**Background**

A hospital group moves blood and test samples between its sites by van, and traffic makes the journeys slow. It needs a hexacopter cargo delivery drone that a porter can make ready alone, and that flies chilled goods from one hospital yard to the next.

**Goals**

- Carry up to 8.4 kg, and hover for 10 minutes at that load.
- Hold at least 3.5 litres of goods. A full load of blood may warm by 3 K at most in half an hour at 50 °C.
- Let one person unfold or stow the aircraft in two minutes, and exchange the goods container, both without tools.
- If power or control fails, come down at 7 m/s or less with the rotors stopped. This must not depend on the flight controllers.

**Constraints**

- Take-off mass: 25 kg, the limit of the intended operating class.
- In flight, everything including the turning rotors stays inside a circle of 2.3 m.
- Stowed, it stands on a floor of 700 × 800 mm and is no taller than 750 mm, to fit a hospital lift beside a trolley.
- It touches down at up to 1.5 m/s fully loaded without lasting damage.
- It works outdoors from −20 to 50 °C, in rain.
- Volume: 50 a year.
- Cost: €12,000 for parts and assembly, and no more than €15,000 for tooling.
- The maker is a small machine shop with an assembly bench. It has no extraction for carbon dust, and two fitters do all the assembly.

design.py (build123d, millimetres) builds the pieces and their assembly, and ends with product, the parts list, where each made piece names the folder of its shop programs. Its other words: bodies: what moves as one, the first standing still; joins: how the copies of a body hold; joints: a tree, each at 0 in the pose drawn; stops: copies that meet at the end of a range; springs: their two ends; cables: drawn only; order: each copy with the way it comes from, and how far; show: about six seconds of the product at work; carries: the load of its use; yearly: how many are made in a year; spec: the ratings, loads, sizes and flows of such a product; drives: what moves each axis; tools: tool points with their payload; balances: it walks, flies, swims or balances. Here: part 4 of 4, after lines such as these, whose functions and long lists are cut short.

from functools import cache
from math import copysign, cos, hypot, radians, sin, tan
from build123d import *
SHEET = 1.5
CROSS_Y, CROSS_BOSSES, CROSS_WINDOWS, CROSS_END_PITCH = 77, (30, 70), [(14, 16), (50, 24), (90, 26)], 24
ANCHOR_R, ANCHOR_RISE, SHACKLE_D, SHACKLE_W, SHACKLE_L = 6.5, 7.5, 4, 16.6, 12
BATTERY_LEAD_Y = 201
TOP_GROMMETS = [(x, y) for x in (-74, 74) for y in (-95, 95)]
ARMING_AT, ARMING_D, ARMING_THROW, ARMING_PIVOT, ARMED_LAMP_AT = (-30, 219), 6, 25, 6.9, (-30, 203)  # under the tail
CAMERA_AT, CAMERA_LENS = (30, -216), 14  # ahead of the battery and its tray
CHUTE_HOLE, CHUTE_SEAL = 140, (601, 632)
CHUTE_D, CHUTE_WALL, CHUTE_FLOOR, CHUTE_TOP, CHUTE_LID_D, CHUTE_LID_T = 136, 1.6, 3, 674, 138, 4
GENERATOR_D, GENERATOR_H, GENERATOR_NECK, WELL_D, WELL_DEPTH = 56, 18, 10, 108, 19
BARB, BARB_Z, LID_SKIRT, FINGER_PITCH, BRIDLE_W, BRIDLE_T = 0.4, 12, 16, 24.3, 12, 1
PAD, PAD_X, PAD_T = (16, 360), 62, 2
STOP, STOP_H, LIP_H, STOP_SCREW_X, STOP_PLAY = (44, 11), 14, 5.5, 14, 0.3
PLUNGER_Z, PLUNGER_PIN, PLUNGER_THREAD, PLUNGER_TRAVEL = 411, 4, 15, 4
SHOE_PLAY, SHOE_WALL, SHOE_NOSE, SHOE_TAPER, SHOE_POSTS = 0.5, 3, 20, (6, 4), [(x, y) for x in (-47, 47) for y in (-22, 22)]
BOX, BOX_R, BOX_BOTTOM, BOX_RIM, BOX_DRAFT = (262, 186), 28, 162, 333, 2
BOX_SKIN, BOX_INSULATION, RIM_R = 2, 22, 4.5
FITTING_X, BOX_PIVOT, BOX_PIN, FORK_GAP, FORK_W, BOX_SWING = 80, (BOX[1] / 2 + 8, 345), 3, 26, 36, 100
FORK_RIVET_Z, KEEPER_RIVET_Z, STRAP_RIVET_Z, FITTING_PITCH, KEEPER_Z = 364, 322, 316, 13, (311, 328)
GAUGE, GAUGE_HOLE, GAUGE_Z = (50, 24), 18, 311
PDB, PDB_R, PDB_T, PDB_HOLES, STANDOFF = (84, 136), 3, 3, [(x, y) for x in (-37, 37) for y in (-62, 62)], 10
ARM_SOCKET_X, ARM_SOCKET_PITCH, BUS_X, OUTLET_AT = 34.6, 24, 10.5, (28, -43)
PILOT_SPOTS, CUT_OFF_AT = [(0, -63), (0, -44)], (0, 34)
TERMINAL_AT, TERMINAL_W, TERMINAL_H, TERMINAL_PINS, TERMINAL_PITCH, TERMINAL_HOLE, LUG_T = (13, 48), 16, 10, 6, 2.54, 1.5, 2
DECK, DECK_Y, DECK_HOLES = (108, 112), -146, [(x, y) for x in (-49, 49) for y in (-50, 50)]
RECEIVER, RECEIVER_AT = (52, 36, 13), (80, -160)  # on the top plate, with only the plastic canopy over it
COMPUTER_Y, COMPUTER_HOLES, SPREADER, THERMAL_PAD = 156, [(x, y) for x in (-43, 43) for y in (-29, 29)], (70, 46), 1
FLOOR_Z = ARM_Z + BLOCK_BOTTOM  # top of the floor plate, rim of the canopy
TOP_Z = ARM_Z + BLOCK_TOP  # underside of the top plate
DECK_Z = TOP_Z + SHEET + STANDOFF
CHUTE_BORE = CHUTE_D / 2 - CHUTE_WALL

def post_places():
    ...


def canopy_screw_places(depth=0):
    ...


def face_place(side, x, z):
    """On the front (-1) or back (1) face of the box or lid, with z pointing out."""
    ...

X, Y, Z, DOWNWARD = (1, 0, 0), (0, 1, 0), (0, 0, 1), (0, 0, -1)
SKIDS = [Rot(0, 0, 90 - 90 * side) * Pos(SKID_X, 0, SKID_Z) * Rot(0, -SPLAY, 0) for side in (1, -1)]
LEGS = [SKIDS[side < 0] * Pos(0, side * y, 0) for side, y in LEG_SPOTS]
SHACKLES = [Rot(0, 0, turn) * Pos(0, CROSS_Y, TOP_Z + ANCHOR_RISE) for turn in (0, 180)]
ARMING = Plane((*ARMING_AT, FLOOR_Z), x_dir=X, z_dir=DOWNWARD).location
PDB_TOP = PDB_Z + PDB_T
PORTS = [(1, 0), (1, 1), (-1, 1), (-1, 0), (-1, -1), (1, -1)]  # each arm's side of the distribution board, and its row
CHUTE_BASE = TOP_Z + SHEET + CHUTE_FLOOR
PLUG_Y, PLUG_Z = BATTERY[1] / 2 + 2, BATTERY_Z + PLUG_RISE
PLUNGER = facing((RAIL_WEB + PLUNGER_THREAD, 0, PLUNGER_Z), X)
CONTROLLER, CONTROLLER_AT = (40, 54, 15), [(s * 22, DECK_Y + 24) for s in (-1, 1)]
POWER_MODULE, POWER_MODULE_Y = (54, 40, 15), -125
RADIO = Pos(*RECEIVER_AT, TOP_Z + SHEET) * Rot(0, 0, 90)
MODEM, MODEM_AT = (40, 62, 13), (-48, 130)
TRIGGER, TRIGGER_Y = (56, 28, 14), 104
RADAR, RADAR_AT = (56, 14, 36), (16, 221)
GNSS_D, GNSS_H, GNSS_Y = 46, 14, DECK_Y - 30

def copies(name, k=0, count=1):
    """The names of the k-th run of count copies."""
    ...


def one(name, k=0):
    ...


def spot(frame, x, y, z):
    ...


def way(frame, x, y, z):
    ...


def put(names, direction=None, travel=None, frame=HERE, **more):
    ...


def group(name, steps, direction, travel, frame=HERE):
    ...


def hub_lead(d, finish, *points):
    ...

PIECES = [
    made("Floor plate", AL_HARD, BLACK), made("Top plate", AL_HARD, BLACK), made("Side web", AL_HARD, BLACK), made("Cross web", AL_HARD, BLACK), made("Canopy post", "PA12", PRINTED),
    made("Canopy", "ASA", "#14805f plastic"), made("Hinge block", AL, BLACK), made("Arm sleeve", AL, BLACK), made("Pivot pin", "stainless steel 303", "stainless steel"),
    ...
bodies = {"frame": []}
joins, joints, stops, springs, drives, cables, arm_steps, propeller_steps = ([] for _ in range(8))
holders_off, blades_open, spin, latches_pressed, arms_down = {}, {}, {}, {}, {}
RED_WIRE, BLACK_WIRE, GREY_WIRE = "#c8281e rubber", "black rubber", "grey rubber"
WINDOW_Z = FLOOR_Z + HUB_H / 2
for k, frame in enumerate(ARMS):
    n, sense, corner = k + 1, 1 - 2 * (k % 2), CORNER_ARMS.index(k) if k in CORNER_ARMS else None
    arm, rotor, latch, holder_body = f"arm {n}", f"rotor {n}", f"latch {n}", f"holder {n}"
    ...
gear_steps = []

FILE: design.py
for k, frame in enumerate(LEGS):
    joins += [[one("Tray clamp", k), one("Leg", k), "clamp"], [one("Foot", k), one("Skid", k // 2), "press"], [one("Skid plug", k), one("Skid", k // 2), "press"]]  # the foot is stretched on
    joins += [[one("Post insert", k), one("Canopy post", k), "press"], [one("Stop insert", k), ("Battery lip-1", "Battery stop-1")[k // 2], "press"]]  # knurled, and sunk in hot
    joins += [[one("Canopy post", k), one("Side web", k ^ 1), "glue"]]
    gear_steps += [put(one("Leg", k), DOWNWARD, 40, frame), put(copies("Gear bolt", k, 3)[0], (0, -1, 0), 40, frame), put(copies("Gear nut", k, 3)[0], Y, 15, frame),
                   put(one("Tray clamp", k), DOWNWARD, 450, frame), put(one("Clamp bolt", k), (0, -1, 0), 40, frame), put(one("Clamp bolt nut", k), Y, 15, frame),
                   put(one("Clamp screw", k), (0, -1, 0), 25, frame), put(one("Clamp nut", k), Y, 15, frame)]
for k, frame in enumerate(SKIDS):
    tees = copies("Skid tee", k, 2)[:: 1 - 2 * k]
    bolts, nuts = copies("Gear bolt", k, 6), copies("Gear nut", k, 6)
    steps = [put(one("Skid", k))]
    for i, s in enumerate((-1, 1)):
        steps += [put(tees[i], (0, s, 0), 160, frame), put(one("Foot", 2 * k + i), (0, s, 0), 95, frame), put(one("Skid plug", 2 * k + i), (0, s, 0), 20, frame)]
    gear_steps += group(f"skid {k + 1}", [*steps, put(bolts[2::3], X, 40, frame), put(nuts[2::3], (-1, 0, 0), 15, frame)], DOWNWARD, 30, frame)
    gear_steps += [put(bolts[1::3], (0, -1, 0), 40, frame), put(nuts[1::3], Y, 15, frame)]

# Cold box
pins = copies("Box pin", 0, 4)
shoe_inserts, shoe_washers, shoe_screws = (copies(name, 0, len(SHOE_POSTS)) for name in ("Shoe insert", "Shoe washer", "Shoe screw, nylon patch"))
rivets = lambda first, end: [one(part, k) for part in ("Box rivet", "Rivet mandrel") for k in range(first, end)]
FRONT_LID, BACK_LID, FRONT_BOX, BACK_BOX = (face_place(side, 0, z) for z in (FORK_RIVET_Z, GAUGE_Z) for side in (-1, 1))
BOX_TRAVEL = 350
LID_PRESSED = -0.2  # the gasket gives this much more while a latch's hook passes its keeper's lip
bodies["plunger"] = ["Plunger pin-1"]
bodies["lid"] = ["Box lid-1", "Lid foam-1", "Box gasket-1", "Box shoe-1", *shoe_inserts, *shoe_washers, *shoe_screws, *copies("Box fork", 0, 4), *rivets(0, 8)]
bodies["box"] = ["Box body-1", "Box foam-1", "Thermometer-1", "Thermometer display-1", *copies("Latch keeper", 0, 2), *copies("Hinge strap", 0, 2), *pins[2:], *rivets(8, 16)]
box_latches = {f"box latch {k + 1}": BOX_SWING for k in range(2)}
joints += [
    {"name": "plunger", "type": "slide", "on": "frame", "moves": "plunger", "at": spot(PLUNGER, 0, 0, 0), "axis": X, "range": [0, PLUNGER_TRAVEL], "holds_by": ["Plunger pin-1", "Plunger body-1"]},
    {"name": "box slide", "type": "slide", "on": "frame", "moves": "lid", "at": [0, 0, PLUNGER_Z], "axis": [0, -1, 0], "range": [0, BOX_TRAVEL], "comes_out": True,
     "after": {"plunger": PLUNGER_TRAVEL}, "holds_by": ["Plunger pin-1", "Box shoe-1"]},
    {"name": "box hinge", "type": "hinge", "on": "lid", "moves": "box", "at": [0, *BOX_PIVOT], "axis": X, "range": [LID_PRESSED, BOX_SWING],
     "after": {"plunger": PLUNGER_TRAVEL, "box slide": BOX_TRAVEL, **box_latches}, "holds_by": ["Box latch-1", "Latch keeper-1"]}]
for k, name in enumerate(box_latches):
    bodies[name] = [one("Box latch", k), pins[k]]
    joints.append({"name": name, "type": "hinge", "on": "lid", "moves": name, "at": [(2 * k - 1) * FITTING_X, -BOX_PIVOT[0], BOX_PIVOT[1]], "axis": [-1, 0, 0], "range": [0, BOX_SWING],
                   "after": {"box hinge": LID_PRESSED}, "holds_by": [one("Box latch", k), one("Latch keeper", k)]})
    stops.append({"joint": name, "at": BOX_SWING, "between": [one("Box latch", k), one("Box fork", k)]})
stops += [{"joint": "box slide", "at": 0, "between": ["Box shoe-1", "Carrier rail-1"]}, {"joint": "box hinge", "at": BOX_SWING, "between": ["Hinge strap-1", "Box fork-3"]}]
joins += [[pin, eye, "press"] for pin, eye in zip(pins, copies("Box latch", 0, 2) + copies("Hinge strap", 0, 2))]
joins += [[name, "Box shoe-1", "press"] for name in shoe_inserts]  # knurled, and sunk in hot
joins += [["Thermometer-1", "Box body-1", "snap"], ["Thermometer display-1", "Thermometer-1", "glue"], ["Box gasket-1", "Box lid-1", "press"]]  # the gasket is stretched on
box_steps = [
    put("Box body-1"), put("Box foam-1", in_place="poured"), put(["Thermometer-1", "Thermometer display-1"], Z, 35, FRONT_BOX),
    put(copies("Latch keeper", 0, 2), Z, 10, FRONT_BOX), put(rivets(8, 12), Z, 25, FRONT_BOX),
    *group("lid", [put("Box lid-1"), put("Lid foam-1", in_place="poured"), put("Box gasket-1", DOWNWARD, 15),
                   *group("shoe", [put("Box shoe-1"), put(shoe_inserts, DOWNWARD, 15)], Z, 60), put(shoe_washers, DOWNWARD, 10), put(shoe_screws, DOWNWARD, 15),
                   put(copies("Box fork", 0, 2), Z, 10, FRONT_LID), put(rivets(0, 4), Z, 25, FRONT_LID), put(copies("Box fork", 1, 2), Z, 10, BACK_LID), put(rivets(4, 8), Z, 25, BACK_LID)], Z, 30),
    put(copies("Hinge strap", 0, 2), Z, 20, BACK_BOX), put(rivets(12, 16), Z, 25, BACK_BOX), {"put": copies("Box latch", 0, 2), "path": [[0, 0, -1.2], [0, -20, 0]]}, put(pins[::2], (-1, 0, 0), 45), put(pins[1::2], X, 45)]

# Avionics: cased units sit on adhesive pads, board connectors are soldered
lower_units = ["Power module-1", "Modem-1", "Camera-1", *copies("Radar", 0, 2)]
deck_units = [*copies("Flight controller", 0, 2), "Satellite receiver-1"]
connectors = [*copies("Arm socket", 0, 6), *copies("Bus connector", 0, 6), *copies("Pilot connector", 0, 2), "Cut-off connector-1", "Avionics connector-1"]
terminals, shackles, shackle_pins, antenna_plugs = (copies(name, 0, 2) for name in ("Power terminal", "Bridle shackle", "Shackle pin, thread lock", "Antenna plug"))
joins += [[unit, "Floor plate-1", "glue"] for unit in lower_units] + [[unit, "Avionics deck-1", "glue"] for unit in deck_units] + [[part, "Distribution board-1", "solder"] for part in connectors]
joins += [[one("Arm plug", k), one("Arm socket", k), "press"] for k in range(6)] + [["Battery plug-1", "Battery-1", "press"]]  # plugged in by hand, and held by their sprung contacts
joins += [["Radio receiver-1", "Top plate-1", "glue"]] + [[name, "Radio receiver-1", "press"] for name in antenna_plugs]  # plugged in by hand, and held by their snap rings
joins += [[name, "Top plate-1" if k else "Floor plate-1", "snap"] for k, name in enumerate(copies("Grommet", 0, 5))]
joins += [["Parachute trigger-1", "Top plate-1", "glue"], ["Gas generator-1", "Parachute canister-1", "glue"], ["Parachute lid-1", "Parachute canister-1", "snap"],
          ["Canister seal-1", "Parachute canister-1", "glue"], ["Armed lamp-1", "Floor plate-1", "glue"], ["Thermal pad-1", "Top plate-1", "glue"]]
joins += [[name, "Distribution board-1", "press"] for name in terminals]
bodies["arming lever"] = ["Arming lever-1"]
joints.append({"name": "arming", "type": "hinge", "on": "frame", "moves": "arming lever", "at": spot(ARMING, 0, 0, ARMING_PIVOT), "axis": way(ARMING, *Y), "range": [0, ARMING_THROW],
               "holds_by": ["Arming lever-1", "Arming switch-1"]})
joins += [[name, "Battery-1", "tie"] for name in copies("Battery strap", 0, 2)]  # drawn tight through the tray, and closed by hook and loop
joins += [[name, "Battery tray-1", "glue"] for name in copies("Battery pad", 0, 2)]
joins += [["Plug boot-1", "Battery plug-1", "press"]]  # stretched on

# Rails and what they feed:
#   44.4 V, 80 A in loaded hover, 300 A for seconds at full thrust: battery, anti-spark plug (the isolator), two 8 AWG silicone leads, press-fit terminals, distribution board.
#   44.4 V, 13 A in hover, 50 A peak for each arm, behind its own 60 A fuse: XT60 socket, red and black 14 AWG leads, speed controller, MR60 plug, three 14 AWG phase wires (60 A peak), stator.
#   5 V, 0.06 A for each arm: speed controller, grey two-core lead, lamp board.
#   44.4 V, 1 A behind a 3 A fuse: avionics connector, power module.
#   12 V, 2 A: power module, vision computer and both radars.
#   5 V, twice 1.5 A: power module, each flight controller; they feed the satellite receiver, and one keeps the parachute trigger's cell charged. The computer feeds modem and camera by USB.
#   5 V from the parachute trigger's own cell: radio receiver. Its leads to the flight controllers carry signals only, so they can't drain it when they are dead.
#   Throttle: six PWM lines from each flight controller (the one on standby holds its own low), joined by diodes on the distribution board; a grey lead in each arm; speed controller.
#   Radio: two coaxial leads from the receiver's MMCX sockets to the rod antennas on the front arms; two from the modem to those on the rear arms.
#   CAN: both flight controllers, satellite receiver, and through the power module's hub the radars.
#   Stop: the parachute trigger, which has its own cell, tilt and free-fall sensors and channel of the radio receiver, pulls all six throttle lines low through its own lead to the board, behind both flight controllers.
#   Without pulses the speed controllers stop. Then it fires the gas generator, through the arming switch. At safe that switch shorts the generator; at armed its second pole lights the lamp.
#   Each grey lead, and each red one to a unit, is one sheath with all its cores
BACKWARD, FORWARD = Y, (0, -1, 0)
UNIT_Z = DECK_Z + SHEET + CONTROLLER[2] / 2
INNER_X, OUTER_X = CROSS_WINDOWS[0][0], CROSS_WINDOWS[1][0]
RADIO_PORTS = [spot(RADIO, RECEIVER[0] / 2, s * RECEIVER[1] / 4, RECEIVER[2] / 2) for s in (1, 0, -1)]  # in its back, from left to right
UNDER_DECK = DECK_Z - STANDOFF / 2


def along_hub(x, dz=-6):
    """From front to back through both cross webs, and between them under the arm plugs."""
    return [((x, y, z), BACKWARD) for y, z in ((-CROSS_Y, WINDOW_Z + dz), (-34, FLOOR_Z + 7), (34, FLOOR_Z + 7), (CROSS_Y, WINDOW_Z + dz))]


for s, finish in ((-1, RED_WIRE), (1, BLACK_WIRE)):
    x, lug_z = s * TERMINAL_AT[0], PDB_TOP + TERMINAL_H + 3.5
    cables.append(hub_lead(6.5, finish, ((s * 10, PLUG_Y + 30, PLUG_Z), BACKWARD), ((s * 8, PLUG_Y + 52, PLUG_Z + 22), Z), ((s * 6, BATTERY_LEAD_Y + 21.5, PLUG_Z + 44), FORWARD),  # the loop lets the plug out and aside
                           ((s * 3.6, BATTERY_LEAD_Y, FLOOR_Z - 3), Z), ((s * 3.6, BATTERY_LEAD_Y, FLOOR_Z + 6), Z), ((s * 5, BATTERY_LEAD_Y - 22, lug_z + 1), FORWARD),
                           ((x, CROSS_Y + 10, lug_z), FORWARD), ((x, TERMINAL_AT[1] + 20.5, lug_z), FORWARD)))
    gx, gy = s * TOP_GROMMETS[3][0], -TOP_GROMMETS[3][1]
    (cx, cy), (x, y) = CONTROLLER_AT[s > 0], PILOT_SPOTS[s > 0]
    rise = lambda dx, dy: [((gx + dx, gy + dy, TOP_Z - 8), Z), ((gx + dx, gy + dy, TOP_Z + 6), Z)]
    cables.append(hub_lead(2.5, GREY_WIRE, ((x + s * 4, y, PDB_TOP + 7), Z), ((s * (INNER_X - 2), -CROSS_Y + 2, WINDOW_Z + 5), (s * 0.3, -1, 0)), ((s * 34, gy + 3, WINDOW_Z + 4), (s, 0, 0)), *rise(0, 3),
                           ((cx + s * 20, cy + 20, UNIT_Z), (-s, -0.3, 0))))
    cables.append(hub_lead(2.5, RED_WIRE, ((s * POWER_MODULE[0] / 2, POWER_MODULE_Y + 15, FLOOR_Z + 8), (s, 0, 0)), *rise(0, -3), ((cx + s * 20, cy + 7, UNIT_Z), (-s, -0.3, 0))))
    across = [((66, -116, UNDER_DECK), (-1, 0, 0)), ((-56, -116, UNDER_DECK), (-1, 0, 0)), ((-66, -122, DECK_Z + 2), (0, -0.7, 1))] if s < 0 else [((60, -123, DECK_Z + 4), (-1, 0, 0.5))]
    cables.append(hub_lead(2.5, GREY_WIRE, (RADIO_PORTS[s < 0], BACKWARD), *across, ((cx + s * 20, cy - 7, UNIT_Z), (-s, -0.3, 0))))
    cables.append(hub_lead(2.5, GREY_WIRE, ((cx + s * 20, cy - 20, UNIT_Z), (s, 0, 0)), ((s * 54, cy - 36, UNIT_Z), FORWARD), ((s * GNSS_D / 2, GNSS_Y, UNIT_Z), (-s, 0, 0))))
    # The bridle's two tapes leave under the lid and end on the shackles, outside the gas; either bears the whole opening shock
    out, exit_z = s * (CHUTE_D / 2 + BRIDLE_T / 2 + 0.1), CHUTE_TOP - CHUTE_LID_T - BRIDLE_T / 2 - 0.15
    cables.append(hub_lead(BRIDLE_T, "black fabric", ((0, s * (CHUTE_BORE - 1.6), exit_z), (0, s, 0)), ((0, out - s * 1.5, exit_z), (0, s, 0)), ((0, out + s * 1.5, exit_z - 3), DOWNWARD), ((0, out, exit_z - 20), DOWNWARD),
                           ((0, out, CHUTE_SEAL[0]), DOWNWARD), ((0, s * (CROSS_Y - 3), TOP_Z + ANCHOR_RISE + SHACKLE_L + 7.5), (0, s, -0.5))))
gx, gy = TOP_GROMMETS[3]
SWITCH_Z, TRIGGER_Z = FLOOR_Z + 13, TOP_Z + 9
down_left = lambda dx, dy: [((-gx + dx, gy + dy, TOP_Z + 3), DOWNWARD), ((-gx + dx, gy + dy, TOP_Z - 6), DOWNWARD)]
cables += [
    hub_lead(3, RED_WIRE, ((*OUTLET_AT, PDB_TOP + 16), Z), ((OUTLET_AT[0] + 8, OUTLET_AT[1] - 9, PDB_TOP + 26), (1, -1.5, 0)), ((OUTER_X - 3, -CROSS_Y, WINDOW_Z + 6), FORWARD), ((22, POWER_MODULE_Y + 20, FLOOR_Z + 10), (-0.5, -1, -0.3))),
    hub_lead(3, RED_WIRE, ((-20, POWER_MODULE_Y + 20, FLOOR_Z + 8), (-0.6, 1, 0)), *along_hub(-OUTER_X), ((-gx + 4, gy, TOP_Z - 8), Z), ((-gx + 4, gy, TOP_Z + 6), Z),
             ((-58, 122, DECK_Z + 8), BACKWARD), ((-35, COMPUTER_Y - 12, DECK_Z + 7), X)),
    hub_lead(3, GREY_WIRE, ((MODEM_AT[0] - MODEM[0] / 2, MODEM_AT[1] - 15, FLOOR_Z + 7), (-1, 0, 0)), ((-gx - 5, gy + 9, FLOOR_Z + 22), (0, -0.5, 1)), ((-gx - 3, gy + 3, TOP_Z - 8), Z), ((-gx - 3, gy + 3, TOP_Z + 6), Z),
             ((-64, 130, DECK_Z + 8), BACKWARD), ((-35, COMPUTER_Y + 4, DECK_Z + 7), X)),
    hub_lead(3, GREY_WIRE, ((CAMERA_AT[0], CAMERA_AT[1] + 13, FLOOR_Z + 7), BACKWARD), ((36, -178, FLOOR_Z + 4), BACKWARD), *along_hub(OUTER_X + 3), ((gx - 3, gy, TOP_Z - 8), Z),
             ((gx - 3, gy, TOP_Z + 6), Z), ((58, 122, DECK_Z + 8), BACKWARD), ((35, COMPUTER_Y - 12, DECK_Z + 7), (-1, 0, 0))),
    hub_lead(2.5, GREY_WIRE, ((-18, 7 - RADAR_AT[1], FLOOR_Z + 26), BACKWARD), ((-14, -170, FLOOR_Z + 26), BACKWARD), ((-10, POWER_MODULE_Y - 20, FLOOR_Z + 13), (0, 1, -0.5))),
    hub_lead(2.5, GREY_WIRE, ((14, POWER_MODULE_Y + 20, FLOOR_Z + 5), (0.8, 1, 0)), *along_hub(OUTER_X - 2), ((30, 170, FLOOR_Z + 8), BACKWARD), ((26, RADAR_AT[1] - 7, FLOOR_Z + 10), BACKWARD)),
    hub_lead(2.5, GREY_WIRE, ((35, COMPUTER_Y + 4, DECK_Z + 7), X), ((72, 128, DECK_Z + 4), FORWARD), ((92, 70, DECK_Z), FORWARD), ((92, -70, DECK_Z), FORWARD), ((42, DECK_Y + 10, UNIT_Z), (-1, -0.3, 0))),
    # The trigger's leads: status to a flight controller and charge from it, its own channel from the receiver and 5 V to it, the motor cut-off, and the firing line by way of the arming switch
    hub_lead(2.5, GREY_WIRE, ((-TRIGGER[0] / 2, TRIGGER_Y + 10, TRIGGER_Z), (-1, 0, 0)), ((-70, 112, TRIGGER_Z), (-1, -0.2, 0)), ((-98, 70, TOP_Z + 6), FORWARD), ((-98, -70, DECK_Z), FORWARD), ((-42, DECK_Y + 10, UNIT_Z), (1, -0.3, 0))),
    hub_lead(2, GREY_WIRE, ((TRIGGER[0] / 2, TRIGGER_Y - 7, TRIGGER_Z), X), ((58, 84, TRIGGER_Z), (1, -1, 0)), ((84, 40, TRIGGER_Z), FORWARD), ((90, -70, UNDER_DECK), FORWARD), (RADIO_PORTS[2], FORWARD)),
    hub_lead(2, GREY_WIRE, ((-TRIGGER[0] / 2, TRIGGER_Y - 7, TRIGGER_Z), (-1, 0, 0)), ((-62, gy - 3, TRIGGER_Z + 1), (-1, 0, 0)), *down_left(0, -4.5), ((-OUTER_X - 4, CROSS_Y, WINDOW_Z + 6), (0.7, -1, 0)),
             ((-30, 40, WINDOW_Z + 7), (1, -0.5, 0)), ((CUT_OFF_AT[0] - 9, CUT_OFF_AT[1], PDB_TOP + 14), X), ((*CUT_OFF_AT, PDB_TOP + 7), DOWNWARD)),
    hub_lead(2.5, RED_WIRE, ((-TRIGGER[0] / 2, TRIGGER_Y, TRIGGER_Z), (-1, 0, 0)), ((-62, gy + 4, TRIGGER_Z + 2), (-1, -0.2, 0)), *down_left(1.5, 4.5), ((-48, 140, FLOOR_Z + 28), BACKWARD),
             ((ARMING_AT[0], ARMING_AT[1] - 14, SWITCH_Z + 12), BACKWARD), ((ARMING_AT[0], ARMING_AT[1] - 2.4, SWITCH_Z), DOWNWARD)),
    hub_lead(2, RED_WIRE, ((ARMING_AT[0] + 4.7, ARMING_AT[1] - 2.4, SWITCH_Z), Z), ((ARMING_AT[0] + 4.7, ARMING_AT[1] - 14, SWITCH_Z + 9), FORWARD), ((-OUTER_X + 5, CROSS_Y, WINDOW_Z + 3), FORWARD),
             ((-30, 24, WINDOW_Z + 6), (0.6, -1, 0)), ((-8, 8, PDB_TOP + 7.5), (1, -1, 0)), ((0, 0, CHUTE_BASE - WELL_DEPTH - CHUTE_FLOOR - 2), Z)),
    hub_lead(2, GREY_WIRE, ((ARMING_AT[0] - 4.7, ARMING_AT[1] + 2.4, SWITCH_Z), Z), ((ARMING_AT[0] - 4, ARMING_AT[1] - 7, SWITCH_Z + 8), FORWARD), ((*ARMED_LAMP_AT, FLOOR_Z + 4), DOWNWARD)),
]

block_screws = [copies("Block screw, thread lock", k, 4) for k in range(12)]
webs = [step for k, seat in enumerate(canopy_screw_places()) for step in group(f"web {k + 1}", [
    put(one("Side web", k ^ 1)), put(one("Canopy post", k), (-1, 0, 0), 20, post_places()[k]), put(one("Post insert", k), Z, 10, seat)], Z, 10)]
battery_ends = [step for k, name in enumerate(("Battery lip-1", "Battery stop-1")) for step in group(f"battery end {k + 1}", [put(name), put(copies("Stop insert", k, 2), DOWNWARD, 10)], Z, 10)]
order = [
    put("Floor plate-1"), put("Grommet-1", DOWNWARD, 10), put(copies("Leg socket", 0, 4), DOWNWARD, 20), put(copies("Socket screw, thread lock", 0, 16), Z, 15),
    {"put": ["Arming switch-1", "Arming lever-1"], "path": [[0, 0, 9.2], [2.5, 0, 12]]}, {"put": ["Switch nut-1"], "path": [[0, 0, -7.7], [-2.5, 0, -12]]}, put("Armed lamp-1", Z, 15),
    put(copies("Cross web", 0, 2), Z, 10), *webs, put(copies("Web end screw, thread lock", 0, 4), X, 15), put(copies("Web end screw, thread lock", 1, 4), (-1, 0, 0), 15),
    put(copies("Lower web screw, thread lock", 0, 24), DOWNWARD, 15), put(copies("Standoff", 0, 4), Z, 10), put(copies("Standoff screw, thread lock", 0, 4), DOWNWARD, 15),
    *group("distribution", [put("Distribution board-1"), put(connectors, Z, 15), put(terminals, Z, 15)], Z, 50), put(copies("Board screw, thread lock", 0, 4), Z, 15),
    *[put(copies(name, 0, 2), Z, 15) for name in ("Cable lug", "Terminal washer", "Terminal wave washer", "Terminal screw")], put("Lead tie-1", in_place="tied"), put(lower_units, Z, 50),
    *arm_steps, put(sum(block_screws[::2], []), DOWNWARD, 15), *[put(one("Arm plug", k), (side, 0, 0), 12) for k, (side, _) in enumerate(PORTS)], *gear_steps,
    *group("top plate", [put("Top plate-1"), put(copies("Grommet", 0, 5)[1:], DOWNWARD, 10), put(copies("Standoff", 0, 12)[4:], Z, 10), put(copies("Standoff screw, thread lock", 0, 12)[4:], DOWNWARD, 15)], Z, 20),
    put(sum(block_screws[1::2], []), Z, 15), put(copies("Upper web screw, thread lock", 0, 20), Z, 15), put(shackles, Z, 20), *[put(pin, FORWARD, 20, place) for pin, place in zip(shackle_pins, SHACKLES)],
    put("Radio receiver-1", Z, 20), put(antenna_plugs, (-1, 0, 0), 10), put("Thermal pad-1", Z, 20), put(["Avionics deck-1", "Vision computer-1", "Parachute trigger-1"], Z, 20), put(copies("Board screw, thread lock", 0, 12)[4:], Z, 25), put(deck_units, Z, 20),
    *group("parachute", [put("Parachute canister-1"), put("Gas generator-1", Z, 125), put("Parachute piston-1", Z, 100), put("Packed parachute-1", Z, 100), put("Canister seal-1", Z, 80), put("Parachute lid-1", Z, 20)], Z, 50),
    put(copies("Canister screw, thread lock", 0, 4), Z, 20),
    put("Canopy-1", Z, 160), *[put(one(name, k), Z, 15, seat) for k, seat in enumerate(canopy_screw_places()) for name in ("Canopy washer", "Canopy screw, nylon patch")],
    {"group": "tray", "steps": [put("Battery tray-1"), put(copies("Carrier rail", 0, 2), DOWNWARD, 10), put(copies("Rail screw, thread lock", 0, 4), Z, 15), put(copies("Battery pad", 0, 2), Z, 10),
                                *battery_ends, put(copies("Stop screw, nylon patch", 0, 4), DOWNWARD, 15)]},
    put("@tray", BACKWARD, 420), put(copies("Tray washer", 0, 8), DOWNWARD, 10), put(copies("Tray screw", 0, 8), DOWNWARD, 25), put(copies("Tray nut", 0, 8), Z, 15),
    {"put": ["Battery-1"], "path": [[0, 0, LIP_H - PAD_T + 0.2], [0, -460, 0]]}, put(copies("Battery strap", 0, 2), in_place="tied"), *group("plug", [put("Battery plug-1"), put("Plug boot-1", FORWARD, 15)], BACKWARD, 20), *group("cold box", box_steps, FORWARD, 300),
    *group("plunger", [put(["Plunger body-1", "Plunger pin-1"]), put("Plunger nut-1", (-1, 0, 0), 20)], X, 15), *propeller_steps]

product = {
    "name": "Hexacopter cargo delivery drone",
    "yearly": 50,
    "pieces": {name: entry for piece in PIECES for name, entry in piece.items()},
    "bodies": bodies,
    "joins": joins,
    "joints": joints,
    "stops": stops,
    "springs": springs,
    "drives": drives,
    "tools": [{"on": "Box body-1", "at": [0, 0, BOX_BOTTOM + BOX_INSULATION], "payload_kg": 8.4}],
    "balances": True,
    "cables": cables,
    "order": order,
    "show": [{"move": holders_off, "seconds": 0.4}, {"move": blades_open, "seconds": 0.7}, {"light": True, "seconds": 0.1}, {"move": spin, "seconds": 2.4, "steady": True},
             {"move": {"plunger": PLUNGER_TRAVEL}, "seconds": 0.1}, {"move": {"box slide": BOX_TRAVEL}, "seconds": 0.8}, {"move": {"box slide": 0, **dict.fromkeys(blades_open, 0)}, "seconds": 0.7},
             {"move": {"plunger": 0, **dict.fromkeys(holders_off, 0)}, "seconds": 0.3}, {"move": latches_pressed, "seconds": 0.1}, {"move": arms_down, "seconds": 1}],
    "carries": [{"on": ["Box body-1"], "newtons": 100}],
    "spec": {"grams": 16600, "volts": 44.4, "watts": 3550, "run_hours": 0.17, "use": "vehicle, outdoor", "celsius": [-20, 50], "rpm": 4000},
}
